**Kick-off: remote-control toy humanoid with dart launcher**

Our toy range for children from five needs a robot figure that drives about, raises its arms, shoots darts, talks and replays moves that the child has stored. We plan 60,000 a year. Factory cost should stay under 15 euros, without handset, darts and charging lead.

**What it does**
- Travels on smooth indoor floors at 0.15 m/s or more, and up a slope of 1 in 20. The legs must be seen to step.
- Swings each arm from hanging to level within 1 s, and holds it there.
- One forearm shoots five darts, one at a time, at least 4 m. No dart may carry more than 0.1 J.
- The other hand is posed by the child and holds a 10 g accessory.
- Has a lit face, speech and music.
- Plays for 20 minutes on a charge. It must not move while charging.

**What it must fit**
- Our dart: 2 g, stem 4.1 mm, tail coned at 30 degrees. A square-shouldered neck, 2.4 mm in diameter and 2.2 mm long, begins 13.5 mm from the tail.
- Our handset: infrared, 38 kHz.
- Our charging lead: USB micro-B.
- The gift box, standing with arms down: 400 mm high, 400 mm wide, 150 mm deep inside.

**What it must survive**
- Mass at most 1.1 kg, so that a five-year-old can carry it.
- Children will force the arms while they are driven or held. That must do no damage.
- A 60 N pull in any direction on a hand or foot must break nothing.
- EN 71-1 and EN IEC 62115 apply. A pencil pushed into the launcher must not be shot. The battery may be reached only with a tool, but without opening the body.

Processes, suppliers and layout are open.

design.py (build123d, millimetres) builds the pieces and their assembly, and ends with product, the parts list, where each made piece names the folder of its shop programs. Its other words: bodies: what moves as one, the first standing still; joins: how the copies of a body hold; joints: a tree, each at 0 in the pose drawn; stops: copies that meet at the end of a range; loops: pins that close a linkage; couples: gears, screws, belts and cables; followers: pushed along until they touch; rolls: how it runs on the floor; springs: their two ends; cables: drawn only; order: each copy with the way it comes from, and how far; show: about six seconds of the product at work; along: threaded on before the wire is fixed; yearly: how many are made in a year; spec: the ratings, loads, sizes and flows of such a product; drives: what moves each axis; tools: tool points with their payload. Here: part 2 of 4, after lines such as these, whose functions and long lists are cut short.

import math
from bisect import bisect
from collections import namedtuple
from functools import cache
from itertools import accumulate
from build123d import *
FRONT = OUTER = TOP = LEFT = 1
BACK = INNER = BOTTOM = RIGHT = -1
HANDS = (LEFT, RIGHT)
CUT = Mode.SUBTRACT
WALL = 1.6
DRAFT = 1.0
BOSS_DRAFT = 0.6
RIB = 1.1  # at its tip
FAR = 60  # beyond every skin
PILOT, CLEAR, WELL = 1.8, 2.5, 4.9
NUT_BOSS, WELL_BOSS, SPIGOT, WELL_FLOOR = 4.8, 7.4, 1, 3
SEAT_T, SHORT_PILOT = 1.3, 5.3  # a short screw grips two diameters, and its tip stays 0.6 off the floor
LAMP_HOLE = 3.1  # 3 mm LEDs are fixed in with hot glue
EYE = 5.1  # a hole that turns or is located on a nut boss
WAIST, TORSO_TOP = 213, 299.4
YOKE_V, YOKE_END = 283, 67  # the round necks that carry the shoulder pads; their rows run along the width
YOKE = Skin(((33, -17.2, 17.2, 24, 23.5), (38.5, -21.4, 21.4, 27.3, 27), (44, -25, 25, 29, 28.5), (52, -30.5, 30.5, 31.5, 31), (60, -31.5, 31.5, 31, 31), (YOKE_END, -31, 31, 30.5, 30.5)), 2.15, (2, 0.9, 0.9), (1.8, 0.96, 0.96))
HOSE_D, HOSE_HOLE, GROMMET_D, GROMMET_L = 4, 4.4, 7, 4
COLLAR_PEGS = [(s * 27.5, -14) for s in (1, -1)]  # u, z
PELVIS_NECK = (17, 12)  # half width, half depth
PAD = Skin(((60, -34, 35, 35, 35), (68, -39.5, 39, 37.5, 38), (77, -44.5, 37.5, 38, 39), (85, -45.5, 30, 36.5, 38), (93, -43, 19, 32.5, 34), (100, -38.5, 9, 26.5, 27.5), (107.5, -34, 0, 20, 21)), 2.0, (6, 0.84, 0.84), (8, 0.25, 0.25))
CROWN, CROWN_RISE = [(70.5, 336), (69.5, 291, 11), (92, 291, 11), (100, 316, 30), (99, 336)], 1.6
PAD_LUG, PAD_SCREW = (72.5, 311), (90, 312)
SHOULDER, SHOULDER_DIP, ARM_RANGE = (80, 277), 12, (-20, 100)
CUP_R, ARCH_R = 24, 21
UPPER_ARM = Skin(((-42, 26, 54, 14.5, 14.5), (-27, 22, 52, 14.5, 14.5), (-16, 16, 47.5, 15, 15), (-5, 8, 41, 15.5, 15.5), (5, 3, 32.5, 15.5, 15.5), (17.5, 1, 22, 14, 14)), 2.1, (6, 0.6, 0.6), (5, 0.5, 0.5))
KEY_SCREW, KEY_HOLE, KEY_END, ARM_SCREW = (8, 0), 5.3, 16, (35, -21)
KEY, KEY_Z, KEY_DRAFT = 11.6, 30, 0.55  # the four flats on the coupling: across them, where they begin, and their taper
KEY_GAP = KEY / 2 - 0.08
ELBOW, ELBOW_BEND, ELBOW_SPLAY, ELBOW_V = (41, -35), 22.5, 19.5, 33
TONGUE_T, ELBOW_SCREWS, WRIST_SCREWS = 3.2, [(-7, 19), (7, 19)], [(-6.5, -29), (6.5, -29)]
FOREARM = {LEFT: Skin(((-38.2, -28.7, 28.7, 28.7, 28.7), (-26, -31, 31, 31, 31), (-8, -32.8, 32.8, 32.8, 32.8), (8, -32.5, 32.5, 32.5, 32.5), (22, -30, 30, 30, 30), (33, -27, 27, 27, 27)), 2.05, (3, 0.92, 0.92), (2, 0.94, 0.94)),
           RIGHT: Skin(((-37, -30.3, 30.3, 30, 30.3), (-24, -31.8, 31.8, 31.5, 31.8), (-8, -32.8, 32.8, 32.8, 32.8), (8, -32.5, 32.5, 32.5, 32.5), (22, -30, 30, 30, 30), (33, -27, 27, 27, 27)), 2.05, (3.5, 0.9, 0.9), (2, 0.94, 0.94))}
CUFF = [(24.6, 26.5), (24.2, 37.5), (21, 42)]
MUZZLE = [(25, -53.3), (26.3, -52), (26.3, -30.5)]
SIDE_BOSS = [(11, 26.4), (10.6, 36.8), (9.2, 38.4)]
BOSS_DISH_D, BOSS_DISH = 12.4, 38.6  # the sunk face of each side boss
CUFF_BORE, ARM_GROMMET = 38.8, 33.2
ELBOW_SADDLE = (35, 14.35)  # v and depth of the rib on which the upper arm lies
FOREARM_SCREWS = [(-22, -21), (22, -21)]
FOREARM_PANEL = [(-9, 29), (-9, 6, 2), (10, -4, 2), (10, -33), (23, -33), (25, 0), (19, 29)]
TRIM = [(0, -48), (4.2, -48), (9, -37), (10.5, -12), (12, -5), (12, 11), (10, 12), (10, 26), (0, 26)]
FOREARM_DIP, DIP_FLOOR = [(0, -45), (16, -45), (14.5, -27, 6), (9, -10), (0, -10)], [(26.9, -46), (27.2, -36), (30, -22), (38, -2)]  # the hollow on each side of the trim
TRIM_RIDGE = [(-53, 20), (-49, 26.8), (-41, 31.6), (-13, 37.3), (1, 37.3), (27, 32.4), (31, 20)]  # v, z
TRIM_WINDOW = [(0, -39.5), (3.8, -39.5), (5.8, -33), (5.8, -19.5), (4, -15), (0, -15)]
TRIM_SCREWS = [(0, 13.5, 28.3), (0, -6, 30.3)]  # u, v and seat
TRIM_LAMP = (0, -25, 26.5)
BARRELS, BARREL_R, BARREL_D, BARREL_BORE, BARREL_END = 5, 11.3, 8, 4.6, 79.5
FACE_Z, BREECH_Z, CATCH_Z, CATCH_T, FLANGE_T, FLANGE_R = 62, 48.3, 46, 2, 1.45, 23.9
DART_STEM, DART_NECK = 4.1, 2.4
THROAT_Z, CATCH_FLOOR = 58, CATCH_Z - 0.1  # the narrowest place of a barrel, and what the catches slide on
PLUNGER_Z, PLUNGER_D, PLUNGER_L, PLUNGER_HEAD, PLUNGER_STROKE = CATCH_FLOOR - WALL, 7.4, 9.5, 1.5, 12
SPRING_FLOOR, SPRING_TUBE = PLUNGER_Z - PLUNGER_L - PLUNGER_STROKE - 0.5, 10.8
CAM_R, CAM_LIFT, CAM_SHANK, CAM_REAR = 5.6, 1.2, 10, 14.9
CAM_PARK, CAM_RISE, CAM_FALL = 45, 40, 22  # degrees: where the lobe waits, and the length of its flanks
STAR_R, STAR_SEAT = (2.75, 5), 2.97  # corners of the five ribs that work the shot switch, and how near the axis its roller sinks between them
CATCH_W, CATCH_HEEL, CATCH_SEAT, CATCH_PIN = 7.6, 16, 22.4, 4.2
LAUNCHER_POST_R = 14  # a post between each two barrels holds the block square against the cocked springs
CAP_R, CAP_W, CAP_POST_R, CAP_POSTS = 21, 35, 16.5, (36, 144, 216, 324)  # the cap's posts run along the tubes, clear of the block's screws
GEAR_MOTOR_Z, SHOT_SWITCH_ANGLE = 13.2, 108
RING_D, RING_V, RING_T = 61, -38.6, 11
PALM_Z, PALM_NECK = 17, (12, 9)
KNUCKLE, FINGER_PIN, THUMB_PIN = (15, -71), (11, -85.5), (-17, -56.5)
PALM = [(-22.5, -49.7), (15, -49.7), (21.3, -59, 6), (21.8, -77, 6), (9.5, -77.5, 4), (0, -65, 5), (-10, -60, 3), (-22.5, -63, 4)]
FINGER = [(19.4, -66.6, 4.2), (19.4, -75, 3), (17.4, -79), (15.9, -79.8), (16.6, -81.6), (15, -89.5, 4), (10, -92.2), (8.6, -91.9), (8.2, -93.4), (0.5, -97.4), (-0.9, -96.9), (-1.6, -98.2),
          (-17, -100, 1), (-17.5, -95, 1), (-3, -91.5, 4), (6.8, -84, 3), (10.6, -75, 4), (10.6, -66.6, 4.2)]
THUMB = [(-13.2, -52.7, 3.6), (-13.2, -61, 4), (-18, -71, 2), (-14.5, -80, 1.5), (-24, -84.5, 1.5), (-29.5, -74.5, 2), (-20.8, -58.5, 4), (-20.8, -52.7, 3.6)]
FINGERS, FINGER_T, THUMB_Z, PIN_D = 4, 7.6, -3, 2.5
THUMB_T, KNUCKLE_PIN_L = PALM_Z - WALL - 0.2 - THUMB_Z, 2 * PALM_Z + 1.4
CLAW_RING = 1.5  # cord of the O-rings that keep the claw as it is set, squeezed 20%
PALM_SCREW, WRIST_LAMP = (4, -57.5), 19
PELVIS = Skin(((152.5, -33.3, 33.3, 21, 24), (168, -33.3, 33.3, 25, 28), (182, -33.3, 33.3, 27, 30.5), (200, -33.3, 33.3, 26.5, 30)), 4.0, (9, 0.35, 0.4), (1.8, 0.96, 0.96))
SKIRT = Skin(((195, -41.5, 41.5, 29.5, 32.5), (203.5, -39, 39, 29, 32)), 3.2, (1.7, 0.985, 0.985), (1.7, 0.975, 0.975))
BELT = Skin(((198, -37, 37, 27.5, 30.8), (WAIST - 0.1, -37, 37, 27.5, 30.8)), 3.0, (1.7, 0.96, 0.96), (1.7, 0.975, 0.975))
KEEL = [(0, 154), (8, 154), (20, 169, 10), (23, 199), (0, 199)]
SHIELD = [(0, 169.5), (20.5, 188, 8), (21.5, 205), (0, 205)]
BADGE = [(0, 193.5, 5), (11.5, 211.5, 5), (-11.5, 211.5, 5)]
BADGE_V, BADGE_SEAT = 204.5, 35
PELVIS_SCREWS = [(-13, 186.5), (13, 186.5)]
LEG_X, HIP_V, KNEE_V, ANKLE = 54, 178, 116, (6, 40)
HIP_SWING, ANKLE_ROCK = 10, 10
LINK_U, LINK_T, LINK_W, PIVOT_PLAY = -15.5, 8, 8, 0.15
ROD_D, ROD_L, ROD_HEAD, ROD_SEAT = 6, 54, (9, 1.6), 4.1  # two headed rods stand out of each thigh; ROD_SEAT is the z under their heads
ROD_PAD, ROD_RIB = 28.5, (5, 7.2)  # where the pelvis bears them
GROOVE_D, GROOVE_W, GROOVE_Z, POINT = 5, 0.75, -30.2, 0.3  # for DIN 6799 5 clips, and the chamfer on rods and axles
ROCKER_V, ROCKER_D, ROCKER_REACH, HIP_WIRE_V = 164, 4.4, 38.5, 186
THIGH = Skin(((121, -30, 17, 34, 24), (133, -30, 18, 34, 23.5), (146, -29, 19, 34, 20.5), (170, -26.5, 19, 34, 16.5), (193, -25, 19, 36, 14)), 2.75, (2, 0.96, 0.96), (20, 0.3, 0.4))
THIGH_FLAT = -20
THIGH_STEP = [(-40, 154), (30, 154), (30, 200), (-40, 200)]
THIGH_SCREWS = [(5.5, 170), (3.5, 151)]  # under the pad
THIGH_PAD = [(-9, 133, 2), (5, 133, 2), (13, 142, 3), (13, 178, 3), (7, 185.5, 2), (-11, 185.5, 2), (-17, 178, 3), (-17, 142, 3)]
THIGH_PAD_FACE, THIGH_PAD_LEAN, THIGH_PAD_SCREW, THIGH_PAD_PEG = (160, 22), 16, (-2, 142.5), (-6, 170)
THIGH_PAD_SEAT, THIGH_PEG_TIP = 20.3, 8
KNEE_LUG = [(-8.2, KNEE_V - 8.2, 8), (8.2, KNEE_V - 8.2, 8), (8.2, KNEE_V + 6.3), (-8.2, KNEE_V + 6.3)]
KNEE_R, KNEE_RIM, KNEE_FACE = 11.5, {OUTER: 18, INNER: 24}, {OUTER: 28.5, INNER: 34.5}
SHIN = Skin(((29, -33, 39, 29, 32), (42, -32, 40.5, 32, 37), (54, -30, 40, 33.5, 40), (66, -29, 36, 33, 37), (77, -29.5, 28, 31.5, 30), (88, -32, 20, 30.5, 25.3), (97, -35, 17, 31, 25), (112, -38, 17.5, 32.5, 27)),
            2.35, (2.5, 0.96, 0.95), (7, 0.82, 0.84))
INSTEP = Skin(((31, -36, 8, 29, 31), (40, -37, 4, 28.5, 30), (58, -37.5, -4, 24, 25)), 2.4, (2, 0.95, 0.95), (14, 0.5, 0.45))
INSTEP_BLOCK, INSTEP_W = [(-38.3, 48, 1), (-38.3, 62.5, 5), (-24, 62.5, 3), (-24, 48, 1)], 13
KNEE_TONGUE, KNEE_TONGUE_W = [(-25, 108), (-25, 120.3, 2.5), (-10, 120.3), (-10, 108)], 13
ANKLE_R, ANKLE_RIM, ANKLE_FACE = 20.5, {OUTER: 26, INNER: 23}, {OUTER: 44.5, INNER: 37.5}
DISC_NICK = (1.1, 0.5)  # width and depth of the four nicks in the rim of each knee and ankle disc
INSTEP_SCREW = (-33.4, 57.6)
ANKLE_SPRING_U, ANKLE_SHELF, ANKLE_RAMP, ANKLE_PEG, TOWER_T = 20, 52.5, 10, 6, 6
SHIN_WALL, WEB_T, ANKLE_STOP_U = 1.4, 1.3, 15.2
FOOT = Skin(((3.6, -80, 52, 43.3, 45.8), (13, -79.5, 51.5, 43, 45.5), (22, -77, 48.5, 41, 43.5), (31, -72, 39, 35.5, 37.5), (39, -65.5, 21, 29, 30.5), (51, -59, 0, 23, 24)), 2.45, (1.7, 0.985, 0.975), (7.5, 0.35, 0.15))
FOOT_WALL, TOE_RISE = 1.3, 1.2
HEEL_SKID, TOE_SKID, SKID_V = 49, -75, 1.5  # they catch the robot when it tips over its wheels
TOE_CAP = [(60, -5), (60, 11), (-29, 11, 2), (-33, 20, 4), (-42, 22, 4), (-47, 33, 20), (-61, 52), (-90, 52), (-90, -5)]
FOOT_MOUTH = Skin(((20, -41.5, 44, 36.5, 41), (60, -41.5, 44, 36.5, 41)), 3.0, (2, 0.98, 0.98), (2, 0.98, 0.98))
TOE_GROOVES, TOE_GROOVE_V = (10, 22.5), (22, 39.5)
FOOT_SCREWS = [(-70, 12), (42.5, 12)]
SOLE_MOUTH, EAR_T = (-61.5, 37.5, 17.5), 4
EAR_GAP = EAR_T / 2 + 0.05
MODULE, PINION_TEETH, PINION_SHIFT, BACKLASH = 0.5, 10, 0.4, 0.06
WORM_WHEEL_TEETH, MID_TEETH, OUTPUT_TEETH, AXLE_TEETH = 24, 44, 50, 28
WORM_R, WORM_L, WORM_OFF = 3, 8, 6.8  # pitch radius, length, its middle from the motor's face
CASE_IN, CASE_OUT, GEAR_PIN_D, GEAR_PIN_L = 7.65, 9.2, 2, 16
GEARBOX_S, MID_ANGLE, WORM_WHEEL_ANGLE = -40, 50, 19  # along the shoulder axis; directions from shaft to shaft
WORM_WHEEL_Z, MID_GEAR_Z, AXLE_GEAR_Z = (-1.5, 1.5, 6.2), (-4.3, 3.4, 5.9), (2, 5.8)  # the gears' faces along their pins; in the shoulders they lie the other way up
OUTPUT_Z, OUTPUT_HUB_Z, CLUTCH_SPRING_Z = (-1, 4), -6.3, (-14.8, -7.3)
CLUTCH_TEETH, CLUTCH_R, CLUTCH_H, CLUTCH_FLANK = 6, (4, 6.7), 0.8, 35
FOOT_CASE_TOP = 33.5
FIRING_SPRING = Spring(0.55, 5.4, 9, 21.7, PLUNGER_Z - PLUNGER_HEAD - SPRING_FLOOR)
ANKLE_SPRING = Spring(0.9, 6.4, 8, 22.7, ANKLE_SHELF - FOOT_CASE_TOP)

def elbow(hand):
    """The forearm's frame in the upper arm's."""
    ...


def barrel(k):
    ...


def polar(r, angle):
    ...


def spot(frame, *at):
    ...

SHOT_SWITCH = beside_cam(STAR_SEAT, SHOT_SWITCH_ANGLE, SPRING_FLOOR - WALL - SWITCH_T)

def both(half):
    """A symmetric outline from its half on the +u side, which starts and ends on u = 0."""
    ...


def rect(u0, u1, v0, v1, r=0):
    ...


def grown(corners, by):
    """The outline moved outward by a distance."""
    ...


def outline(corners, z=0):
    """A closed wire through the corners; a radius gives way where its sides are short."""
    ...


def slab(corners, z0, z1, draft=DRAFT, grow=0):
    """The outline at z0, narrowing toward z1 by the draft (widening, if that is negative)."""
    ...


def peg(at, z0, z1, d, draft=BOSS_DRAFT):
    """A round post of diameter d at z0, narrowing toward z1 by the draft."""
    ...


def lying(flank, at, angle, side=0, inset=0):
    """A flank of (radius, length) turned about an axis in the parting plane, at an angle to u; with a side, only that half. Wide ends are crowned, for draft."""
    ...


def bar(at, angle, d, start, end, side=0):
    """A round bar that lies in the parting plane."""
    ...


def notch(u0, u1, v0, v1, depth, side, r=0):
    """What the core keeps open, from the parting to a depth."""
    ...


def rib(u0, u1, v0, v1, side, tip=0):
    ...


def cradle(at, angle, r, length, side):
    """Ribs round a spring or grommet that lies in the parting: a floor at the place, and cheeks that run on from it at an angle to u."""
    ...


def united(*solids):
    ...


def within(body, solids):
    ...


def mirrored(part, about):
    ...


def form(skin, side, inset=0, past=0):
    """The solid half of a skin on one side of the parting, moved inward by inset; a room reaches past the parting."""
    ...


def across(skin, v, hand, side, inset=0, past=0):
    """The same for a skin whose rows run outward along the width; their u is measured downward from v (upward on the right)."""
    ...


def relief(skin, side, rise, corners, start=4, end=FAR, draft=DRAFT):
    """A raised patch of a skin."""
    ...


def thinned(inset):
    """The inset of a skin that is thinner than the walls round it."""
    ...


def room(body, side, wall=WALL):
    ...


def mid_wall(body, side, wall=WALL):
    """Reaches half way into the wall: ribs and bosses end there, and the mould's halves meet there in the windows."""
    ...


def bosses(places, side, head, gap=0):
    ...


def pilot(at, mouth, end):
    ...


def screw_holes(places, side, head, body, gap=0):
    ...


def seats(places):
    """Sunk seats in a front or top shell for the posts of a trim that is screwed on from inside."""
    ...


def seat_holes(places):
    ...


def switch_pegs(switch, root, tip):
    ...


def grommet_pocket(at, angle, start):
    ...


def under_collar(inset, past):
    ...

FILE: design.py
def make_collar():
    """Stands on the torso's top behind the head; z is upward and v forward."""
    with BuildPart() as collar:
        with BuildSketch(Plane.XZ):
            Polygon((33.6, 0), (37.9, 0), (37.9, 0.9), (35.6, 11), (34, 11), align=None)
        revolve(axis=Axis.Z)
        add(slab(rect(-45, 45, -45, 4.6), -1, 12), mode=Mode.INTERSECT)
        split(bisect_by=Plane((0, 4.6, 3.2), z_dir=(0, -0.33, -1)))  # the rim rises toward the back
        with BuildSketch():  # feet for the pegs
            with Locations(*[Location((u * 1.08, z * 1.08), -math.degrees(math.atan2(-z, u))) for u, z in COLLAR_PEGS]):
                RectangleRounded(8, 7, 1.5)
        extrude(amount=1.2)
        add(under_collar(-0.25, 1), mode=CUT)
        add([peg(at, 0, -2.4, 2.9, 0) for at in COLLAR_PEGS])
    return collar.part


def make_grommet():  # bonded on the hose and shut in the seam, it takes any pull off the cores
    with BuildPart() as grommet:
        Cylinder(GROMMET_D / 2, GROMMET_L, align=(Align.CENTER, Align.CENTER, Align.MIN))
        chamfer(grommet.edges().filter_by(GeomType.CIRCLE).sort_by(Axis.Z)[-1], 0.4)
        Hole(HOSE_D / 2)
    return grommet.part


# ======== Shoulder pads

def pad(side, inset=0, past=0):
    return across(PAD, YOKE_V, LEFT, side, min(inset, thinned(inset)), past)


def pad_openings(side):
    clear = CUP_R + 0.8
    arch = [(clear, -4), (clear, 6), (ARCH_R + 0.6, 12.5), (ARCH_R, 35)]
    return [lying(arch, SHOULDER, -SHOULDER_DIP), across(YOKE, YOKE_V, LEFT, side, -0.3, 1)]


@cache
def pad_half(side):
    places = [PAD_LUG, PAD_SCREW]
    with BuildPart() as half:
        add([pad(side), *within(pad(side, -CROWN_RISE), [slab(CROWN, -side, side * FAR, 3)])])
        add([room(pad, side), *pad_openings(side)], mode=CUT)
        inside = mid_wall(pad, side)
        add(within(inside, bosses(places, side, BACK)))
        add(screw_holes(places, side, BACK, inside), mode=CUT)
    return half.part


def make_left_pad_front():
    return pad_half(FRONT)


def make_left_pad_back():
    return pad_half(BACK)


def make_right_pad_front():
    return mirrored(pad_half(FRONT), Plane.YZ)


def make_right_pad_back():
    return mirrored(pad_half(BACK), Plane.YZ)


# ======== Pelvis

@cache
def pelvis(side, inset=0, past=0):
    w, d = PELVIS_NECK
    stub = slab(rect(-w, w, 208, WAIST + 3.4 + 3 * inset), -side * past, side * (d - inset), DRAFT, -inset)
    return united(*(form(skin, side, thinned(inset), past) for skin in (PELVIS, SKIRT, BELT)), stub)


def pelvis_openings(side):
    return [bar((0, HIP_V), 0, ROD_D + 0.05, -40, 40), bar((0, ROCKER_V), 90, 4.2, -7.5, 7.5),
            *(cut for hand in HANDS for cut in (notch(hand * 32 - 5, hand * 32 + 5, ROCKER_V - ROCKER_D / 2 - 0.4, ROCKER_V + ROCKER_D / 2 + 0.4, 5.4, side), bar((hand * 32, HIP_WIRE_V), 0, 5, -4, 4)))]


def link_rod_holes(grow=0):
    return [Solid.make_cylinder(ROD_D / 2 + 0.03 + grow, 70, Plane((hand * 3, HIP_V, -LINK_U), z_dir=(hand, 0, 0))) for hand in HANDS]


def pelvis_half(side, raised=()):
    w, d = PELVIS_NECK
    with BuildPart() as half:
        add([pelvis(side), *raised, slab(rect(-w - 2.5, w + 2.5, WAIST + WALL + 0.3, WAIST + 3.6), 0, side * (d + 2.5), BOSS_DRAFT)])  # flange inside the torso
        add(room(pelvis, side), mode=CUT)
        inside = mid_wall(pelvis, side)
        add(within(inside, bosses(PELVIS_SCREWS, side, BACK) + [rib(-6, 6, ROCKER_V + s * 4.3 - RIB / 2, ROCKER_V + s * 4.3 + RIB / 2, side) for s in (1, -1)]))  # saddles of the rocker
        tips = [0] + [-LINK_U - 5] * (side == FRONT)  # each rod bears in a pad on the wall, and near its end in a rib
        add(within(inside, [rib(*sorted((hand * ROD_PAD, hand * 34)), HIP_V - 5, HIP_V + 5, side, tip) for hand in HANDS for tip in tips]))
        add(within(inside, [rib(*sorted(hand * u for u in ROD_RIB), HIP_V - 10, HIP_V + 10, side) for hand in HANDS]))
        add(pelvis_openings(side) + screw_holes(PELVIS_SCREWS, side, BACK, inside), mode=CUT)
    return half.part


def badge_pocket():
    return slab(BADGE, BADGE_SEAT, FAR, -DRAFT, -2.7)


def make_pelvis_front():
    raised = [*relief(PELVIS, FRONT, 1.3, both(KEEL), 15, 35, 9), *relief(PELVIS, FRONT, 2.9, both(SHIELD), 26.5, 35, 25), slab(BADGE, 29.7, BADGE_SEAT + 1.8, 8, 1)]
    with BuildPart() as front:
        add(pelvis_half(FRONT, raised))
        add([badge_pocket(), peg((0, BADGE_V), 20, FAR, 3, 0), slab(BADGE, 27, BADGE_SEAT - 2.6, 3, -2), *link_rod_holes()], mode=CUT)
    return front.part


def make_pelvis_back():
    return pelvis_half(BACK)


def make_badge():
    with BuildPart() as badge:
        add([slab(BADGE, 0, 1.6, DRAFT, -2.85), slab(BADGE, 1.6, 2.6, 45, -2.95), peg((0, BADGE_V), 0, -3.5, 2.9, 0)])
    return badge.part


def make_rocker():  # swings the thighs in opposition
    web = [(-33, -2.6), (0, -7.5), (33, -2.6), (33, 2.6), (0, 7.5), (-33, 2.6)]
    with BuildPart() as rocker:
        with BuildSketch(Plane.XZ):
            Polygon(*web, align=None)
        extrude(amount=2, both=True)
        add(united(*(slab(rect(-32.5, 32.5, -1.3, 1.3), 0, s * 8, 1) for s in (1, -1))), mode=Mode.INTERSECT)
        add([*(bar((0, 0), angle, ROCKER_D, 26, ROCKER_REACH) for angle in (0, 180)), bar((0, 0), 90, 4, -6, 6), *(bar((0, s * 2.95), 90, 5.4, -0.5, 0.5) for s in (1, -1))])
    return rocker.part


def rod_profile():
    r, (head, high) = ROD_D / 2, ROD_HEAD
    return [(0, -ROD_L), (r - 2 * POINT, -ROD_L), (r, 2 * POINT - ROD_L), (r, 0), (head / 2, 0), (head / 2, high - POINT), (head / 2 - POINT, high), (0, high)]


def make_hip_rod():  # hardened to class 10.9; its head is shut in the thigh, and its clip goes on inside the pelvis
    with BuildPart() as rod:
        with BuildSketch(Plane.XZ):
            Polygon(*rod_profile(), align=None)
            with Locations((ROD_D / 2, GROOVE_Z)):
                Rectangle(ROD_D - GROOVE_D, GROOVE_W, mode=CUT)
        revolve(axis=Axis.Z)
    return rod.part


# ======== Thighs

@cache
def thigh(side, inset=0, past=0):
    body = form(THIGH, side, thinned(inset), past)
    return body if side == OUTER else (body - slab(THIGH_STEP, THIGH_FLAT + inset, -45, -26, inset * 0.65)).solid()


def knee_recess(side, grow=0):
    return peg((0, KNEE_V), side * (KNEE_RIM[side] - 0.25 - grow), side * FAR, 2 * (KNEE_R + 0.6 + grow), -DRAFT)


def thigh_mouth(side):
    return notch(-26.6, 12.5, 112, 125, KNEE_TONGUE_W + 0.9, side, 2)


def hip_slot():
    """The link's rod swings in it, and its ends are the leg's stops."""
    with BuildSketch(Plane.XY.offset(THIGH_FLAT - 1)) as slot:
        SlotArc(Edge.make_circle(-LINK_U, Plane((0, HIP_V, 0)), 180 - HIP_SWING, 180 + HIP_SWING), ROD_D + 0.2)
    return extrude(slot.sketch, 5, mode=Mode.PRIVATE)


@cache
def thigh_half(side):
    lug = KNEE_RIM[side] - 0.25
    with BuildPart() as half:
        add(thigh(side))
        add(room(thigh, side), mode=CUT)
        inside = mid_wall(thigh, side)
        stays = [rib(3.3, 40, -RIB / 2, RIB / 2, side, 0.5).moved(Location((0, HIP_V, 0), (0, 0, angle))) for angle in (35, -55.5)]  # brace the hip's boss
        backing = rib(LINK_U - 2, 3, HIP_V - RIB / 2, HIP_V + RIB / 2, side, ROD_SEAT + ROD_HEAD[1] + 0.2)  # behind the rods' heads
        add(within(inside, [knee_recess(side, 2), *bosses(THIGH_SCREWS, side, OUTER), *(stays if side == INNER else [backing])]))
        add([thigh_mouth(side), knee_recess(side), *screw_holes(THIGH_SCREWS, side, OUTER, inside)], mode=CUT)
        add(slab(KNEE_LUG, side * (KNEE_TONGUE_W + 0.9), side * lug) - slab(KNEE_LUG[:2] + [(8.2, 130), (-8.2, 130)], side * 10, side * (lug - 2), DRAFT, -1.4))
        add(peg((0, KNEE_V), side * 10, side * 30, 6.2, 0), mode=CUT)
        if side == INNER:
            add([peg((0, HIP_V), ROD_SEAT - 0.1, THIGH_FLAT + 1, ROD_D + 3.4, -BOSS_DRAFT), peg((0, HIP_V), THIGH_FLAT + 0.5, THIGH_FLAT - 0.55, ROD_D + 3.8)])
            add(peg((0, HIP_V), THIGH_FLAT - 1, ROD_SEAT + 1, ROD_D + PIVOT_PLAY, -0.55), mode=CUT)
            windows = (rect(-3.2, 3.2, HIP_WIRE_V - 2.5, HIP_WIRE_V + 2.5, 0.8), rect(-ROCKER_D / 2 - 0.2, ROCKER_D / 2 + 0.2, ROCKER_V - 3.2, ROCKER_V + 3.2, 1))  # for the foot motor's plug, and the rocker
            add([hip_slot(), *(slab(window, THIGH_FLAT - 1, THIGH_FLAT + 3, 0) for window in windows)], mode=CUT)
        else:  # fixings of the pad
            seat = THIGH_PAD_SEAT - 0.3
            add(within(inside, [peg(THIGH_PAD_SCREW, seat - 6, FAR, NUT_BOSS, -BOSS_DRAFT), peg(THIGH_PAD_SCREW, seat - 1.3, FAR, WELL_BOSS + 3, -2)]))
            add([peg(THIGH_PAD_SCREW, seat + 0.3, FAR, WELL_BOSS + 0.4, -2), pilot(THIGH_PAD_SCREW, seat + 0.4, seat - 6.5), peg(THIGH_PAD_PEG, 5, FAR, 3.1, 0)], mode=CUT)
    return half.part


def make_left_thigh_outer():
    return thigh_half(OUTER)


def make_left_thigh_inner():
    return thigh_half(INNER)


def make_right_thigh_outer():
    return mirrored(thigh_half(OUTER), Plane.XY)


def make_right_thigh_inner():
    return mirrored(thigh_half(INNER), Plane.XY)


def on_thigh_pad(z0, z1, draft, grow, inset=0):
    """The pad's outline, from z0 to z1 off its leaning face."""
    face = Plane((0, THIGH_PAD_FACE[0], THIGH_PAD_FACE[1] - inset), z_dir=(0, math.tan(math.radians(THIGH_PAD_LEAN)), 1), x_dir=(1, 0, 0))
    return slab([(u, v - THIGH_PAD_FACE[0], r) for u, v, r in THIGH_PAD], z0, z1, draft, grow).moved(face.location)


def thigh_pad(inset=0):
    return on_thigh_pad(inset - 13, 0, 22, 1.6 - inset * 1.08, inset)


@cache
def make_left_thigh_pad():
    seat = THIGH_PAD_SEAT
    with BuildPart() as cover:
        add(thigh_pad())
        add([thigh_pad(WALL).moved(Pos(0, 0, -0.01)), form(THIGH, OUTER, -0.15, 6)], mode=CUT)
        add(on_thigh_pad(-0.45, 1, -25, -5.4), mode=CUT)  # sunk field inside a rim
        add(within(thigh_pad(WALL / 2), [peg(THIGH_PAD_SCREW, seat, FAR, WELL_BOSS - 0.2, -BOSS_DRAFT), peg(THIGH_PAD_PEG, THIGH_PEG_TIP, FAR, 2.8, -BOSS_DRAFT)]))
        add([peg(THIGH_PAD_SCREW, seat + SEAT_T, FAR, WELL, -BOSS_DRAFT), peg(THIGH_PAD_SCREW, seat - 1, FAR, CLEAR, 0)], mode=CUT)
    return cover.part


def make_right_thigh_pad():
    return mirrored(make_left_thigh_pad(), Plane.XY)


def make_leg_link():  # with the thigh it makes a parallelogram
    length = HIP_V - KNEE_V
    with BuildPart() as link:
        with BuildSketch():
            with Locations((0, length / 2)):
                Rectangle(LINK_W, length)
        extrude(amount=1.3, both=True)
        add([slab(rect(-1.1, 1.1, 0, length), 0, s * 3.75) for s in (1, -1)])  # rib against buckling
        add([peg((0, v), 0, s * (LINK_T / 2 - 0.1), d) for v, d in ((0, LINK_W + 0.6), (length, ROD_D + 3.6)) for s in (1, -1)])
        add([peg((0, v), 0, s * LINK_T, d, -BOSS_DRAFT) for v, d in ((0, NUT_BOSS + 0.1 + PIVOT_PLAY), (length, ROD_D + PIVOT_PLAY)) for s in (1, -1)], mode=CUT)
    return link.part


# ======== Shins

def disc(at, r, rim, face, taper, side, inset):
    """A cup with a coned edge, for knee and ankle; its face is thick enough for the ring groove."""
    top = face - inset - 2 * bool(inset)
    profile = [(0, rim - 3 * bool(inset)), (r - inset, rim - 3 * bool(inset)), (r - inset - 0.3, face - taper[1] - inset / 2), (r - taper[0] - inset / 2 + 1.2 * bool(inset), top), (0, top)]
    return Solid.revolve(Face(outline(profile)), 360, Axis.Y).moved(Pos(*at) * Rot(0, 0, 50) * Rot(90 * side, 0, 0))


def knee_ear(side, inset=0):
    return disc((0, KNEE_V), KNEE_R, KNEE_RIM[side], KNEE_FACE[side], (2.8, 5.5), side, inset)


def ankle_disc(side, inset=0):
    return disc(ANKLE, ANKLE_R, ANKLE_RIM[side], ANKLE_FACE[side], (6.5, 7.5), side, inset)


@cache
def shin(side, inset=0, past=0):
    block = slab(INSTEP_BLOCK, -side * past, side * (INSTEP_W - inset), 2, -inset)
    return united(form(SHIN, side, inset, past), form(INSTEP, side, inset, past), block, ankle_disc(side, inset), knee_ear(side, inset))


def shin_openings(side):
    return [peg((0, KNEE_V), -side, side * KNEE_RIM[side], 2 * KNEE_R + 0.8), peg(ANKLE, -side, side * ANKLE_RIM[side], 2 * ANKLE_R + 1),
            notch(-29, 35.5, 24, 35, 12, side), notch(KNEE_TONGUE[0][0] + WALL, -5, 107, 125, KNEE_TONGUE_W - WALL, side)]


SHIN_SCREWS = [((LINK_U, KNEE_V), LINK_T / 2), (ANKLE, TOWER_T / 2 + 0.15), (INSTEP_SCREW, 0)]  # place and gap: the first two are pivots


def web(u, v0, v1, side, tip=0):
    """An upright gusset that grows taller toward the wall."""
    spread = FAR * math.tan(math.radians(BOSS_DRAFT))
    ends = [outline(rect(u - WEB_T / 2 - d, u + WEB_T / 2 + d, v0 - d, top), side * z) for d, top, z in ((0, v1, tip), (spread, 72, FAR))]
    return Solid.make_loft(ends, ruled=True)


def ankle_webs(side):
    """The middle one stiffens the pivot. The other two carry the springs' cradles, and the foot's gearbox meets their lower edges at the ends of its rock."""
    rock = math.radians(ANKLE_ROCK)
    low = ANKLE[1] + (FOOT_CASE_TOP - ANKLE[1]) / math.cos(rock) + ANKLE_STOP_U * math.tan(rock) + 0.02
    return [web(ANKLE[0], ANKLE[1], ANKLE[1] + 6, side, SHIN_SCREWS[1][1]), *(web(ANKLE[0] + s * (ANKLE_STOP_U - WEB_T / 2), low, ANKLE_SHELF + 2, side) for s in (1, -1))]


def spring_lead_in(u, inside):
    """On the outer half: a whole seat for an ankle spring, and a ramp that presses the spring down as the cart slides onto its pivot."""
    r, v, high = ANKLE_SPRING.outer / 2, ANKLE_SHELF, 5
    keel = (u - WEB_T / 2, u + WEB_T / 2, v + 0.05, v + high)
    ramp = slab(rect(*keel), 0, -ANKLE_RAMP, BOSS_DRAFT).split(Plane((u, v, -r), z_dir=(0, ANKLE_RAMP - r, high - 1)))
    return [slab(rect(u - r, u + r, v, v + RIB + 0.25), 0, -r, BOSS_DRAFT), ramp, *within(inside, [rib(*keel, OUTER)])]


def spring_reliefs(u):
    """On the inner half: room for that seat and ramp."""
    r = ANKLE_SPRING.outer / 2 + 0.2
    return [notch(u - r, u + r, ANKLE_SHELF - 0.5, ANKLE_SHELF + 3, r, INNER), notch(u - 1.3, u + 1.3, ANKLE_SHELF - 1, ANKLE_SHELF + 3, ANKLE_RAMP - 3, INNER)]


def disc_nicks(side):
    wide, deep = DISC_NICK
    nicks = []
    for at, r, face, body in (((0, KNEE_V), KNEE_R, KNEE_FACE[side], knee_ear(side)), (ANKLE, ANKLE_R, ANKLE_FACE[side], ankle_disc(side))):
        for angle in range(0, 360, 90):
            blade = slab(rect(0.5 * r, r - 0.7, -wide / 2, wide / 2), side * (face - 8), side * (face + 1), -2).moved(Location((*at, 0), (0, 0, angle)))
            nicks += blade.cut(body.moved(Pos(0, 0, -side * deep))).cut(form(SHIN, side, -0.1)).solids()
    return nicks

@cache
def shin_half(side):
    knee, rim = (0, KNEE_V), KNEE_RIM[side]
    link, gap = SHIN_SCREWS[0]
    with BuildPart() as half:
        add([shin(side), slab(KNEE_TONGUE, 0, side * KNEE_TONGUE_W)])
        add([room(shin, side, SHIN_WALL), *shin_openings(side)], mode=CUT)
        inside = mid_wall(shin, side, SHIN_WALL)
        add(within(inside, [solid for at, gap in SHIN_SCREWS[1:] for solid in bosses([at], side, INNER, gap)]))
        add(peg(link, side * gap, side * (KNEE_TONGUE_W - 0.5), WELL_BOSS, -BOSS_DRAFT))  # the link's pivot
        add([peg(knee, side * z, side * (KNEE_FACE[side] - 2), d, -BOSS_DRAFT) for z, d in ((rim - 2.6, 6.15 - PIVOT_PLAY), (rim + 0.1, 8))])  # knee pin and its shoulder
        add(within(inside, [cradle((ANKLE[0] + s * ANKLE_SPRING_U, ANKLE_SHELF), -90, ANKLE_SPRING.outer / 2 + 0.2, 2.5, side) for s in (1, -1)]))
        add(within(inside, ankle_webs(side)))
        seats = [ANKLE[0] + s * ANKLE_SPRING_U for s in (1, -1)]
        if side == OUTER:
            add([solid for u in seats for solid in spring_lead_in(u, inside)])
            add([peg(link, -gap - SPIGOT, gap + 1, NUT_BOSS, -BOSS_DRAFT), peg(INSTEP_SCREW, 0, INSTEP_W - 1, WELL_BOSS, -BOSS_DRAFT)])
            add(pilot(link, -gap - SPIGOT, 9), mode=CUT)
        else:
            add(screw_holes([link], side, INNER, inside, gap) + [cut for u in seats for cut in spring_reliefs(u)], mode=CUT)
        add([hole for at, gap in SHIN_SCREWS[1:] for hole in screw_holes([at], side, INNER, inside, gap)], mode=CUT)
        for at, face, d0, d1 in ((knee, KNEE_FACE[side], 9, 13), (ANKLE, ANKLE_FACE[side], 14, 20.5)):  # ring grooves
            add(peg(at, side * (face - 2), side * (face + 1), d1, -4) - peg(at, side * (face - 3), side * (face + 2), d0, 4), mode=CUT)
        add(disc_nicks(side), mode=CUT)
        add(peg(knee, side * (rim - 3), side * (KNEE_FACE[side] - 3), 3), mode=CUT)
    return half.part


def make_left_shin_outer():
    return shin_half(OUTER)


def make_left_shin_inner():
    return shin_half(INNER)


def make_right_shin_outer():
    return mirrored(shin_half(OUTER), Plane.XY)


def make_right_shin_inner():
    return mirrored(shin_half(INNER), Plane.XY)


# ======== Feet

def foot(side, inset=0, past=0):
    return form(FOOT, side, inset, past)


def foot_openings(side):
    return [form(FOOT_MOUTH, side, 0, 1), notch(*SOLE_MOUTH[:2], 0, 9, SOLE_MOUTH[2], side)]


def ankle_window(side, grow=0):
    return peg(ANKLE, side * 10, side * FAR, 2 * (ANKLE_R + 0.7 + grow), -DRAFT)


def toe_groove(z):
    return rect(z - 2, z + 2, TOE_GROOVE_V[0], TOE_GROOVE_V[1] - z / 4, 1.9)


def toe_patch(side, corners):
    """A prism that runs backward from ahead of the toe; corners are (z, v)."""
    return Solid.extrude(Face(outline([(side * c[0], *c[1:]) for c in corners])), (0, 0, -50)).moved(Pos(-100, 0, 0) * Rot(0, -90, 0))


@cache
def foot_half(side):
    with BuildPart() as half:
        add([foot(side), *within(form(FOOT, side, -TOE_RISE), [slab(TOE_CAP, -side, side * FAR)])])
        add([toe_patch(side, toe_groove(z)) - form(FOOT, side, 0.7 - TOE_RISE) for z in TOE_GROOVES], mode=CUT)
        add([slab(rect(u - 1, u + 1, SKID_V, 4.6, 0.8), 0, side * 5) for u in (HEEL_SKID, TOE_SKID)])
        add([room(foot, side, FOOT_WALL), *foot_openings(side), ankle_window(side)], mode=CUT)
        inside = mid_wall(foot, side, FOOT_WALL)
        add(within(inside, bosses(FOOT_SCREWS, side, INNER, EAR_GAP)))
        add(screw_holes(FOOT_SCREWS, side, INNER, inside, EAR_GAP), mode=CUT)
    return half.part


def make_left_foot_outer():
    return foot_half(OUTER)


def make_left_foot_inner():
    return foot_half(INNER)


def make_right_foot_outer():
    return mirrored(foot_half(OUTER), Plane.XY)


def make_right_foot_inner():
    return mirrored(foot_half(INNER), Plane.XY)


# ======== Upper arms

@cache
def upper_arm(side, inset=0, past=0):
    r = CUP_R - thinned(inset)
    ball = Solid.make_sphere(r, Plane(origin=(0, 0, 0), x_dir=(0, 0, -side), z_dir=(1, 0, 0)))
    cup = ball & slab(rect(-2.5 - 3 * inset, 30, -30, 30), -side * past, side * 30, -DRAFT)
    return united(cup.solid(), form(UPPER_ARM, side, thinned(inset), past))


def tongue_outline():
    """The tongue lies in the forearm's parting plane, and two of the forearm's screws clamp it."""
    return [(*spot(elbow(LEFT), u, v, 0)[:2], r) for u, v, r in rect(-11.5, 11.5, 14.3, ELBOW_V - 1, 3)]


@cache
def upper_arm_half(side):
    with BuildPart() as half:
        add(upper_arm(side))
        if side == FRONT:
            plate = Solid.make_box(80, 80, TONGUE_T, Plane((-40, -20, -TONGUE_T / 2))).moved(elbow(LEFT))
            add(within(plate, [slab(tongue_outline(), 0, 15)]))
            add([peg(spot(elbow(LEFT), *at, 0), 0, 15, 6.1, 0) for at in ELBOW_SCREWS], mode=CUT)
        add(room(upper_arm, side), mode=CUT)
        inside = mid_wall(upper_arm, side)
        grips = {u: KEY / 2 + 0.07 - (u - GEARBOX_S - KEY_Z) * math.tan(math.radians(KEY_DRAFT)) for u in (0.5, KEY_SCREW[0], 14.5)}
        jaws = [rib(u - 0.8, u + 0.8, -13, 13, side) - notch(u - 2, u + 2, -w, w, KEY_GAP, side) for u, w in grips.items()]  # grip the coupling
        add(within(inside, jaws + bosses([KEY_SCREW], side, BACK, KEY_GAP)[:1] + bosses([ARM_SCREW], side, BACK)))
        add(screw_holes([KEY_SCREW], side, BACK, inside, KEY_GAP) + screw_holes([ARM_SCREW], side, BACK, inside), mode=CUT)
    return half.part


def make_left_upper_arm_front():
    return upper_arm_half(FRONT)


def make_left_upper_arm_back():
    return upper_arm_half(BACK)


def make_right_upper_arm_front():
    return mirrored(upper_arm_half(FRONT), Plane.YZ)


def make_right_upper_arm_back():
    return mirrored(upper_arm_half(BACK), Plane.YZ)


# ======== Forearms

@cache
def forearm_body(hand, side, inset=0, past=0):
    half, body = 0 if past else side, form(FOREARM[hand], side, min(inset, thinned(inset)), past)
    turned = [lying(CUFF, (0, 0), 90, half, inset), *(lying(SIDE_BOSS, (0, 0), angle, half, inset) for angle in (0, 180))]
    if (hand, side) == (RIGHT, TOP):
        body -= slab(both(FOREARM_DIP), 18, 40, -12, inset - 2) - lying(DIP_FLOOR, (0, 0), 90, 0, inset)
    return united(body.solid(), *turned, *([lying(MUZZLE, (0, 0), 90, half, inset)] if hand == RIGHT else []))


def left_forearm(side, inset=0, past=0):
    return forearm_body(LEFT, side, inset, past)


def right_forearm(side, inset=0, past=0):
    return forearm_body(RIGHT, side, inset, past)


def forearm_openings(hand, side):
    """The left forearm hugs the palm's neck, and the lamp's wires pass beside it."""
    w, d = PALM_NECK
    wrist = [notch(-w - 0.15, w + 0.15, RING_V - 4, RING_V + 4.4, d + 0.15, side), notch(w - 1, WRIST_LAMP + 3.5, RING_V - 3.8, RING_V + 4.2, 3, side)]
    return [bar((0, 0), 90, CUFF_BORE, 36, 46), *(wrist if hand == LEFT else [bar((0, 0), 90, 45.2, -57, -48)]), *grommet_pocket((0, 0), 90 - 90 * hand, ARM_GROMMET)]


def boss_dishes():
    return [peg((0, 0), BOSS_DISH, 41, BOSS_DISH_D, -3).moved(Rot(0, 90 * s, 0)) for s in (1, -1)]


def forearm_half(hand, side, raised=()):
    body = left_forearm if hand == LEFT else right_forearm
    clamped = ELBOW_SCREWS + WRIST_SCREWS * (hand == LEFT)
    with BuildPart() as half:
        add([body(side), *raised, *(lying([(7.8, 38), (7.4, 39.2)], (0, 0), angle, side) for angle in (0, 180))])
        add([slab(rect(-2.6, 2.6, 31, 39.5, 0.6), side * 21.5, side * 26, 5), *(slab(rect(s * 24.8 - 1.8, s * 24.8 + 1.8, 31, 38.5, 0.6), 0, side * 3, 5) for s in (1, -1))])  # tabs on the cuff
        add([room(body, side), *boss_dishes()], mode=CUT)
        inside = mid_wall(body, side)
        add(within(inside, [cradle((hand * (ARM_GROMMET - 0.4), 0), 90 - 90 * hand, GROMMET_D / 2 + 0.05, 6, side)]))
        add(within(inside, bosses(clamped, side, BOTTOM, TONGUE_T / 2) + bosses(FOREARM_SCREWS, side, BOTTOM)))
        add(forearm_openings(hand, side) + screw_holes(clamped, side, BOTTOM, inside, TONGUE_T / 2) + screw_holes(FOREARM_SCREWS, side, BOTTOM, inside), mode=CUT)
        add(within(inside, [rib(-7, 7, ELBOW_SADDLE[0] - 0.3, ELBOW_SADDLE[0] + 0.9, side, ELBOW_SADDLE[1])] * (side == BOTTOM)))
    return half.part


def make_left_forearm_top():
    return forearm_half(LEFT, TOP, relief(FOREARM[LEFT], TOP, 0.8, FOREARM_PANEL))


def make_left_forearm_bottom():
    return forearm_half(LEFT, BOTTOM)


def launcher_cradle(side):
    """Ribs behind the spring housing, at the gear motor's face and round its can."""
    v = WALL + 0.4 - CATCH_Z
    return [rib(-27, 27, v, v + RIB, side) - bar((0, 0), 90, 41, v - 3, v + 4),
            rib(-8, 8, -GEAR_MOTOR_Z - 0.15 - RIB, -GEAR_MOTOR_Z - 0.15, side) - bar((0, 0), 90, 4.2, -20, -10),
            rib(-9, 9, 0, RIB, side) - notch(-6.1, 6.1, -3, 4, 5.05, side)]


def trim_scoops(grow=0):
    return [Solid.make_sphere(12 + grow, Plane((s * 20.5, 0, 37.5), x_dir=(0, 0, 1), z_dir=(0, 1, 0))) for s in (1, -1)]


def make_right_forearm_top():
    with BuildPart() as top:
        add(forearm_half(RIGHT, TOP))
        key = rib(-7.3, 7.3, -36, -36 + RIB, TOP, 10.5) - notch(-5.65, 5.65, -39, -32, BARREL_R + 5.6, TOP)  # keeps the launcher from turning
        add(within(mid_wall(right_forearm, TOP), [*launcher_cradle(TOP), key, *seats(TRIM_SCREWS), *trim_scoops(WALL), peg(TRIM_LAMP, TRIM_LAMP[2], FAR, 6)]))
        add([*seat_holes(TRIM_SCREWS), peg(TRIM_LAMP, 25, FAR, LAMP_HOLE, 0), *trim_scoops()], mode=CUT)
    return top.part


def make_right_forearm_bottom():
    with BuildPart() as bottom:
        add(forearm_half(RIGHT, BOTTOM))
        add(within(mid_wall(right_forearm, BOTTOM), [*launcher_cradle(BOTTOM), rib(-2.6, 2.6, 25.1 - GEAR_MOTOR_Z, 26.2 - GEAR_MOTOR_Z, BOTTOM)]))
    return bottom.part


def trim_body(inset=0):
    ridge = Solid.extrude(Plane.YZ.offset(-20) * Face(outline(grown(TRIM_RIDGE, -inset))), (40, 0, 0))
    return (slab(both(TRIM), 23 - inset, 41, 9, 1 - inset) & ridge).solid()


def make_launcher_trim():
    with BuildPart() as trim:
        add([trim_body(), *(slab(rect(s * 11.3 - 2.2, s * 11.3 + 2.2, -3.2, 3.2, 1.6), 27, 36, 4) for s in (1, -1))])
        add([trim_body(1.4), slab(both(TRIM_WINDOW), 25, 42, 0, 0.05)], mode=CUT)
        add(right_forearm(TOP, -0.2, 1), mode=CUT)
        add(within(trim_body(0.7), [peg(at, at[2], FAR, NUT_BOSS, -BOSS_DRAFT) for at in TRIM_SCREWS]))
        add([pilot(at, at[2], at[2] + SHORT_PILOT) for at in TRIM_SCREWS], mode=CUT)
    return trim.part


def window_frame():
    """On the trim's sloping face."""
    (v0, z0), (v1, z1) = TRIM_RIDGE[2:4]
    return Plane((0, v0, z0), x_dir=(1, 0, 0), z_dir=(0, z0 - z1, v1 - v0))


def make_launcher_window():
    face = window_frame()
    with BuildPart() as window:
        add(slab(both(TRIM_WINDOW), 25, 42, 0))
        split(bisect_by=face.offset(0.4), keep=Keep.BOTTOM)
        split(bisect_by=face.offset(-1.3), keep=Keep.TOP)
    return window.part


# ======== Launcher

def barrel_places():
    return [spot(barrel(k), BARREL_R, 0, 0) for k in range(BARRELS)]


def launcher_posts():
    return [spot(barrel(k + 0.5), LAUNCHER_POST_R, 0, 0)[:2] for k in range(BARRELS)]


def cap_posts():
    return [polar(CAP_POST_R, angle) for angle in CAP_POSTS]


def make_barrel_block():
    with BuildPart() as block:
        add([peg((0, 0), FACE_Z, FACE_Z + WALL, 33.4, 0), *(peg(at, FACE_Z + WALL, BARREL_END, BARREL_D + 0.2) for at in barrel_places())])
        chamfer([face.outer_wire().edge() for face in block.faces().filter_by(Plane.XY).group_by(Axis.Z)[-1]], 0.4)
        add([peg((0, 0), FACE_Z, BREECH_Z, 6.2), *(peg(at, FACE_Z, BREECH_Z, BARREL_D) for at in barrel_places()), *(peg(at, FACE_Z, CATCH_FLOOR, NUT_BOSS + 0.2) for at in launcher_posts())])
        add([bore for at in barrel_places() for bore in (peg(at, BARREL_END, THROAT_Z, BARREL_BORE + 0.2), peg(at, THROAT_Z, BREECH_Z, DART_STEM + 0.28, -BOSS_DRAFT))], mode=CUT)
        add([peg((0, 0), BREECH_Z, FACE_Z - 0.5, 3.25), *(pilot(at, CATCH_FLOOR, CATCH_FLOOR + 12) for at in launcher_posts())], mode=CUT)
    return block.part


def make_launcher_sleeve():
    with BuildPart() as sleeve:
        with BuildSketch(Plane.XZ):
            Polygon((17.1, BREECH_Z), (FLANGE_R, BREECH_Z), (FLANGE_R, BREECH_Z + FLANGE_T), (18.75, BREECH_Z + FLANGE_T), (18.5, 69.8), (17.9, 70.5), (16.9, 70.5), (16.3, 69.8), (16.4, FACE_Z + WALL + 0.1),
                    (16.9, FACE_Z + WALL + 0.1), align=None)
        revolve(axis=Axis.Z)
    return sleeve.part


def make_launcher_collar():
    z = BREECH_Z + FLANGE_T
    with BuildPart() as collar:
        with BuildSketch(Plane.XZ):
            add(Face(outline([(20.9, z), (FLANGE_R, z), (FLANGE_R, z + FLANGE_T), (22.4, z + FLANGE_T), (22.15, 63.4), (21.7, 63.8), (21.6, 66.4, 3), (20.3, 69, 1), (18.65, 69), (18.7, 67.3), (19.5, 67.3), (20.5, 65)])))
        revolve(axis=Axis.Z)
        add(within(peg((0, 0), z, 67.8, 43.2, 3), [slab(rect(19.1, 23, -0.5, 0.5), z + 1, 70, -BOSS_DRAFT).rotate(Axis.Z, angle) for angle in range(18, 360, 36)]))  # ribs
    return collar.part


def make_spring_housing():
    """The catches slide in its front; behind it stand five tubes, each of which guides a plunger over its whole stroke."""
    half, end = CATCH_W / 2 + 0.12, CATCH_HEEL + CAM_LIFT + 0.3
    channel = [(2, 1), (6.2, half), (end, half), (end, 1.15), (CATCH_SEAT, 1.15)]
    with BuildPart() as housing:
        add([peg((0, 0), PLUNGER_Z, BREECH_Z, 2 * FLANGE_R), *(peg(at, PLUNGER_Z, SPRING_FLOOR, SPRING_TUBE) for at in barrel_places()), *(peg(at, SPRING_FLOOR, PLUNGER_Z, NUT_BOSS - 0.2, -BOSS_DRAFT) for at in cap_posts())])
        with BuildSketch(Plane.XY.offset(CATCH_FLOOR)):
            with PolarLocations(0, BARRELS, 90):
                Polygon(*[(u, -v) for u, v in channel], *channel[::-1], align=None)
            Circle(CAM_R + CAM_LIFT + 1)
            with PolarLocations(19.8, BARRELS, -90):  # cored between the channels
                RectangleRounded(4.4, 12.5, 1.5)
        extrude(amount=BREECH_Z - CATCH_FLOOR, mode=CUT)
        add([peg(at, CATCH_FLOOR, BREECH_Z, NUT_BOSS + 0.05, -2) for at in launcher_posts()], mode=CUT)
        add([bore for at in barrel_places() for bore in (peg(at, PLUNGER_Z, SPRING_FLOOR, PLUNGER_D + 0.2, -BOSS_DRAFT), peg(at, CATCH_FLOOR, PLUNGER_Z, DART_STEM + 0.7, 0))], mode=CUT)
        add([peg((0, 0), CATCH_FLOOR, PLUNGER_Z, CAM_SHANK + 0.25, 0), *(peg(at, CATCH_FLOOR, PLUNGER_Z, CLEAR, 0) for at in launcher_posts())], mode=CUT)
        add([pilot(at, SPRING_FLOOR, SPRING_FLOOR + 12) for at in cap_posts()], mode=CUT)
    return housing.part


def make_spring_cap():  # seats the firing springs, stops the plungers and carries the shot switch
    back = SPRING_FLOOR - WALL
    with BuildPart() as cap:
        with BuildSketch(Plane.XY.offset(back)):
            Circle(CAP_R)
            Rectangle(CAP_W, 2 * CAP_R + 2, mode=Mode.INTERSECT)
            Circle(CAM_SHANK / 2 + 0.2, mode=CUT)
            with Locations(*cap_posts()):
                Circle(CLEAR / 2, mode=CUT)
        extrude(amount=WALL)
        add([peg(at, SPRING_FLOOR, SPRING_FLOOR + 4, FIRING_SPRING.outer - 2 * FIRING_SPRING.wire - 0.2, 8) for at in barrel_places()])
        add(switch_pegs(SHOT_SWITCH, back, back - 5))
    return cap.part


def make_plunger():  # a cup over the spring; the dart's tail pushes it back, and no catch touches it
    r, bore = PLUNGER_D / 2, FIRING_SPRING.outer / 2 + 0.1
    with BuildPart() as plunger:
        with BuildSketch(Plane.XZ):
            Polygon((0, 0), (0, -PLUNGER_HEAD), (bore, -PLUNGER_HEAD), (bore + 0.08, -PLUNGER_L), (r - 0.05, -PLUNGER_L), (r, -PLUNGER_L / 2), (r - 0.04, -0.4), (r - 0.4, 0), align=None)
        revolve(axis=Axis.Z)
    return plunger.part


def make_catch():  # the outer edge of its slot stands in the dart's neck, 0.8 deep
    half, r, edge = CATCH_W / 2, DART_STEM / 2 + 0.25, BARREL_R + DART_NECK / 2 + 0.05
    with BuildPart() as catch:
        with BuildSketch():
            add(Face(outline([(CAM_R - 0.39, 0, 1.5), (8.1, -half, 1), (CATCH_HEEL, -half, 0.6), (CATCH_HEEL, half, 0.6), (8.1, half, 1)])))
            with Locations((edge - r - 0.2, 0)):
                SlotCenterToCenter(0.4, 2 * r, mode=CUT)
        extrude(amount=CATCH_T)
        add(lying([(0.75, -0.5), (0.75, 3.6), (0.45, CATCH_PIN)], (CATCH_HEEL, 0), 0).moved(Pos(0, 0, CATCH_T / 2)))  # its spring is threaded on this before both go in
    return catch.part


def lobe():
    """It rises at 13 degrees, so that a cocked barrel asks 0.02 N m of the motor greased and 0.05 dry."""
    base, top = CAM_R - 0.04, CAM_R + CAM_LIFT
    arc = lambda *places: Edge.make_three_point_arc(*(polar(r, CAM_PARK + angle) for r, angle in places))
    flank = lambda start, end: arc((top, start), ((base + top) / 2, (start + end) / 2), (base, end))
    return Face(Wire([arc((top, -3), (top, 0), (top, 3)), flank(3, CAM_RISE), arc((base, CAM_RISE), (base, 180), (base, -CAM_FALL)), flank(-3, -CAM_FALL)]))


def make_firing_cam():
    star = [(*polar(STAR_R[k % 2], SHOT_SWITCH_ANGLE + k * 180 / BARRELS), (1.5, 0.4)[k % 2]) for k in range(2 * BARRELS)]
    shaft_end = GEAR_MOTOR_Z + 10.3
    with BuildPart() as cam:
        extrude(lobe().moved(Pos(0, 0, CATCH_Z)), CATCH_T + 0.1, dir=(0, 0, 1))
        add([peg((0, 0), CATCH_Z, PLUNGER_Z, CAM_SHANK, 0), peg((0, 0), CATCH_Z + CATCH_T, BREECH_Z + 4, 3), slab(star, CAM_REAR, PLUNGER_Z, -0.52)])
        add(peg((0, 0), shaft_end, CAM_REAR, 3.02, -BOSS_DRAFT) & slab(rect(-2, 2, -2, 1.01), shaft_end, CAM_REAR, -BOSS_DRAFT), mode=CUT)  # 3 mm D shaft
        add(peg((0, -0.2), GEAR_MOTOR_Z + 10, CATCH_Z - 1, 2.3), mode=CUT)
    return cam.part


# ======== Claw

def make_wrist_ring():
    """z runs from the forearm toward the hand."""
    r, (w, d) = RING_D / 2, PALM_NECK
    with BuildPart() as ring:
        with BuildSketch(Plane.XZ):
            add(Face(outline([(0, RING_T), (0, RING_T - WALL), (r - 1.9, RING_T - WALL, 3.4), (r - 1.7, 0), (r - 0.9, 0), (r, 2.2, 2), (r - 0.2, RING_T, 5)])))
        revolve(axis=Axis.Z)
        add(peg((WRIST_LAMP, 0), RING_T - 1, 4, 5.6))  # lamp socket
        add([slab(rect(r - 7.5, r - 1.2, -0.7, 0.7), RING_T - 1, -0.15, BOSS_DRAFT).rotate(Axis.Z, angle) for angle in (50, 130, 230, 310)])  # ribs that stand on the forearm
        add([peg(polar(r - 7, angle), RING_T - 1, RING_T + 0.4, 4) for angle in (50, 130, 230, 310)])  # studs
        add([slab(rect(-w - 0.1, w + 0.1, -d - 0.1, d + 0.1), RING_T - 2, RING_T + 1, 0), peg((WRIST_LAMP, 0), 3, RING_T - WALL, LAMP_HOLE, 0)], mode=CUT)
    return ring.part


def palm(side, inset=0, past=0):
    w, d = PALM_NECK
    return united(slab(PALM, -side * past, side * (PALM_Z - inset), DRAFT, -inset), slab(rect(-w, w, RING_V - 15, RING_V + 4), -side * past, side * (d - inset), DRAFT, -inset))


def palm_openings(side):
    fingers = slab([(-4.9, 5.6), (4.9, 5.6), (4.9, 0), (10, 0), (10, -12), (-12.5, -12), (-8, -3)], -side, side * (PALM_Z - WALL))
    thumb = slab([(-4.2, 4.2), (4.9, 4.2), (6.3, -12), (-9, -12), (-9, 0), (-4.2, 0)], -side, PALM_Z - WALL if side == TOP else THUMB_Z - 0.2)
    return [fingers.moved(Pos(*KNUCKLE)), thumb.moved(Pos(*THUMB_PIN))]


def palm_half(side):
    w, pins = PALM_NECK[0], [KNUCKLE, THUMB_PIN]
    with BuildPart() as half:
        add([palm(side), slab(rect(-w + 0.3, w - 0.3, RING_V + 3, WRIST_SCREWS[0][1] + 5, 2), 0, side * TONGUE_T / 2)])
        add([peg(at, side * PALM_Z, side * (PALM_Z + 0.7), d, 20) for at, d in zip(pins, (10.5, 7.5))])
        add(room(palm, side), mode=CUT)
        inside = mid_wall(palm, side)
        thumb_seat = slab(rect(-7, 3.2, -9, 8), THUMB_Z - 0.2, -FAR, -BOSS_DRAFT).moved(Pos(*THUMB_PIN))
        add(within(inside, bosses([PALM_SCREW], side, BOTTOM) + [thumb_seat] * (side == BOTTOM)))
        add(palm_openings(side) + screw_holes([PALM_SCREW], side, BOTTOM, inside), mode=CUT)
        add([peg(at, -side, side * FAR, PIN_D - 0.04, 0) for at in pins] + [peg(at, -side, side * 3, EYE, 0) for at in WRIST_SCREWS], mode=CUT)
        if side == BOTTOM:
            add(peg(THUMB_PIN, -PALM_Z - 1, THUMB_Z - 3.2, 3.2), mode=CUT)
    return half.part


def make_palm_top():
    return palm_half(TOP)


def make_palm_bottom():
    return palm_half(BOTTOM)


def digit(corners, height, pins):
    """A finger or thumb, open underneath, with a tube round each pin: it turns on the first, and is pressed on the second."""
    with BuildPart() as part:
        add([slab(corners, 0, height - 0.7, BOSS_DRAFT), slab(corners, height - 0.7, height, 45, -(height - 0.7) * math.tan(math.radians(BOSS_DRAFT)))])
        core = slab(corners, 0, height - WALL, BOSS_DRAFT, -1.4).cut(*(peg(at, -1, height, 8.6, -BOSS_DRAFT) for at in pins))
        add([pocket for pocket in core.solids() if pocket.volume > 20], mode=CUT)
        add([peg(at, 0, height - 3, PIN_D + 1.6 * CLAW_RING) for at in pins], mode=CUT)  # on the first pin this seats a friction ring
        add([peg(at, 0, height, PIN_D + fit, 0) for at, fit in zip(pins, (0.12, -0.03))], mode=CUT)
    return part.part


def make_finger():
    return digit(FINGER, FINGER_T, [KNUCKLE, FINGER_PIN])


def make_thumb():
    return digit(THUMB, THUMB_T, [THUMB_PIN])


def headed_pin(length):
    with BuildPart() as pin:
        with BuildSketch(Plane.XZ):
            Polygon(*pin_profile(length), align=None)
        revolve(axis=Axis.Z)
    return pin.part


def pin_profile(length):
    return [(0, -length), (PIN_D / 2 - 0.3, -length), (PIN_D / 2, 0.5 - length), (PIN_D / 2, 0), (2.3, 0), (2.3, 0.6), (1.8, 1.1), (0, 1.1)]


def make_knuckle_pin():
    return headed_pin(KNUCKLE_PIN_L)


def make_finger_pin():
    return headed_pin(FINGERS * FINGER_T)


# ======== Gears: acetal runs on nylon, module 0.5, 20 degrees

def gear_face(teeth, shift=0.0):
    """Involute teeth; the first points along u."""
    pitch = MODULE * teeth / 2
    base, root, tip = pitch * math.cos(math.radians(20)), pitch - MODULE * (1.25 - shift), pitch + MODULE * (1 + shift - 0.15 * (shift > 0))
    involute = lambda r: math.tan(a := math.acos(min(base / r, 1))) - a
    half = lambda r: math.degrees((MODULE * (math.pi / 2 + 2 * shift * math.tan(math.radians(20))) - BACKLASH) / (2 * pitch) + involute(pitch) - involute(r))
    radii, edges = (root, (root + tip) / 2, tip), []
    for k in range(teeth):
        up, down = ([polar(r, k * 360 / teeth + s * half(r)) for r in radii] for s in (-1, 1))
        edges += [Edge.make_three_point_arc(*up), Edge.make_line(up[2], down[2]), Edge.make_three_point_arc(*down[::-1]), Edge.make_line(down[0], polar(root, (k + 1) * 360 / teeth - half(root)))]
    return Face(Wire(edges))


def meshed(turn, teeth, other_teeth, direction):
    """How far a gear is turned to mesh with one that is turned by turn, and from which it lies in that direction."""
    return direction + 180 + 180 / other_teeth - (turn - direction) * teeth / other_teeth


def worm_turn(wheel_turn, toward, along):
    """How far the worm is turned to mesh: it lies in the direction toward from its wheel and points along the other direction."""
    offset = math.radians(wheel_turn - toward) * MODULE * WORM_WHEEL_TEETH / 2 * math.sin(math.radians(along - toward))
    return -360 * offset / (math.pi * MODULE)


def compound_gear(teeth, shift, wheel, pinion):
    with BuildPart() as gear:
        extrude(gear_face(teeth, shift).moved(Pos(0, 0, wheel[0])), wheel[1] - wheel[0], dir=(0, 0, 1))
        extrude(gear_face(PINION_TEETH, PINION_SHIFT).moved(Pos(0, 0, pinion[0])), pinion[1] - pinion[0], dir=(0, 0, 1))
        Cylinder(GEAR_PIN_D / 2 + 0.06, 2 * CASE_OUT, mode=CUT)
    return gear.part


def make_worm_wheel():
    return compound_gear(WORM_WHEEL_TEETH, 0, WORM_WHEEL_Z[:2], WORM_WHEEL_Z[1:])


def make_mid_gear():
    return compound_gear(MID_TEETH, -PINION_SHIFT, MID_GEAR_Z[1:], MID_GEAR_Z[:2])


def make_worm():
    """One start, right-handed; in its middle the groove faces +x."""
    lead, tip, root = math.pi * MODULE, WORM_R + MODULE, WORM_R - 1.25 * MODULE
    half = lambda r: lead / 4 + 0.035 + (r - WORM_R) * math.tan(math.radians(20))
    groove = Face(Wire.make_polygon([(root, 0, -half(root)), (tip + 0.15, 0, -half(tip + 0.15)), (tip + 0.15, 0, half(tip + 0.15)), (root, 0, half(root))]))
    turn = Solid.sweep(groove, Wire([Edge.make_helix(lead, lead, WORM_R)]), is_frenet=True)
    with BuildPart() as worm:
        Cylinder(tip, WORM_L, rotation=(0, 0, 40))
        chamfer(worm.edges().filter_by(GeomType.CIRCLE), 0.9)
        for k in range(-3, 3):
            add(turn.moved(Pos(0, 0, k * lead)), mode=CUT)
        Cylinder(0.97, WORM_L, mode=CUT)  # pressed on the knurl of the motor's 2 mm shaft
    return worm.part


def clutch_teeth(grow=0):
    """They hang from the coupling's end face into the output gear."""
    z, high, (inner, outer) = OUTPUT_Z[1], CLUTCH_H + grow, CLUTCH_R
    foot = 0.25 + 2 * grow + (high + 0.1) / math.tan(math.radians(CLUTCH_FLANK))
    section = Plane.YZ.offset(inner - 4 * grow) * Face(Wire.make_polygon([(-foot, z + 0.1), (foot, z + 0.1), (0.25 + 2 * grow, z - high), (-0.25 - 2 * grow, z - high)]))
    return [Solid.extrude(section, (outer - inner + 8 * grow, 0, 0)).rotate(Axis.Z, k * 360 / CLUTCH_TEETH) for k in range(CLUTCH_TEETH)]
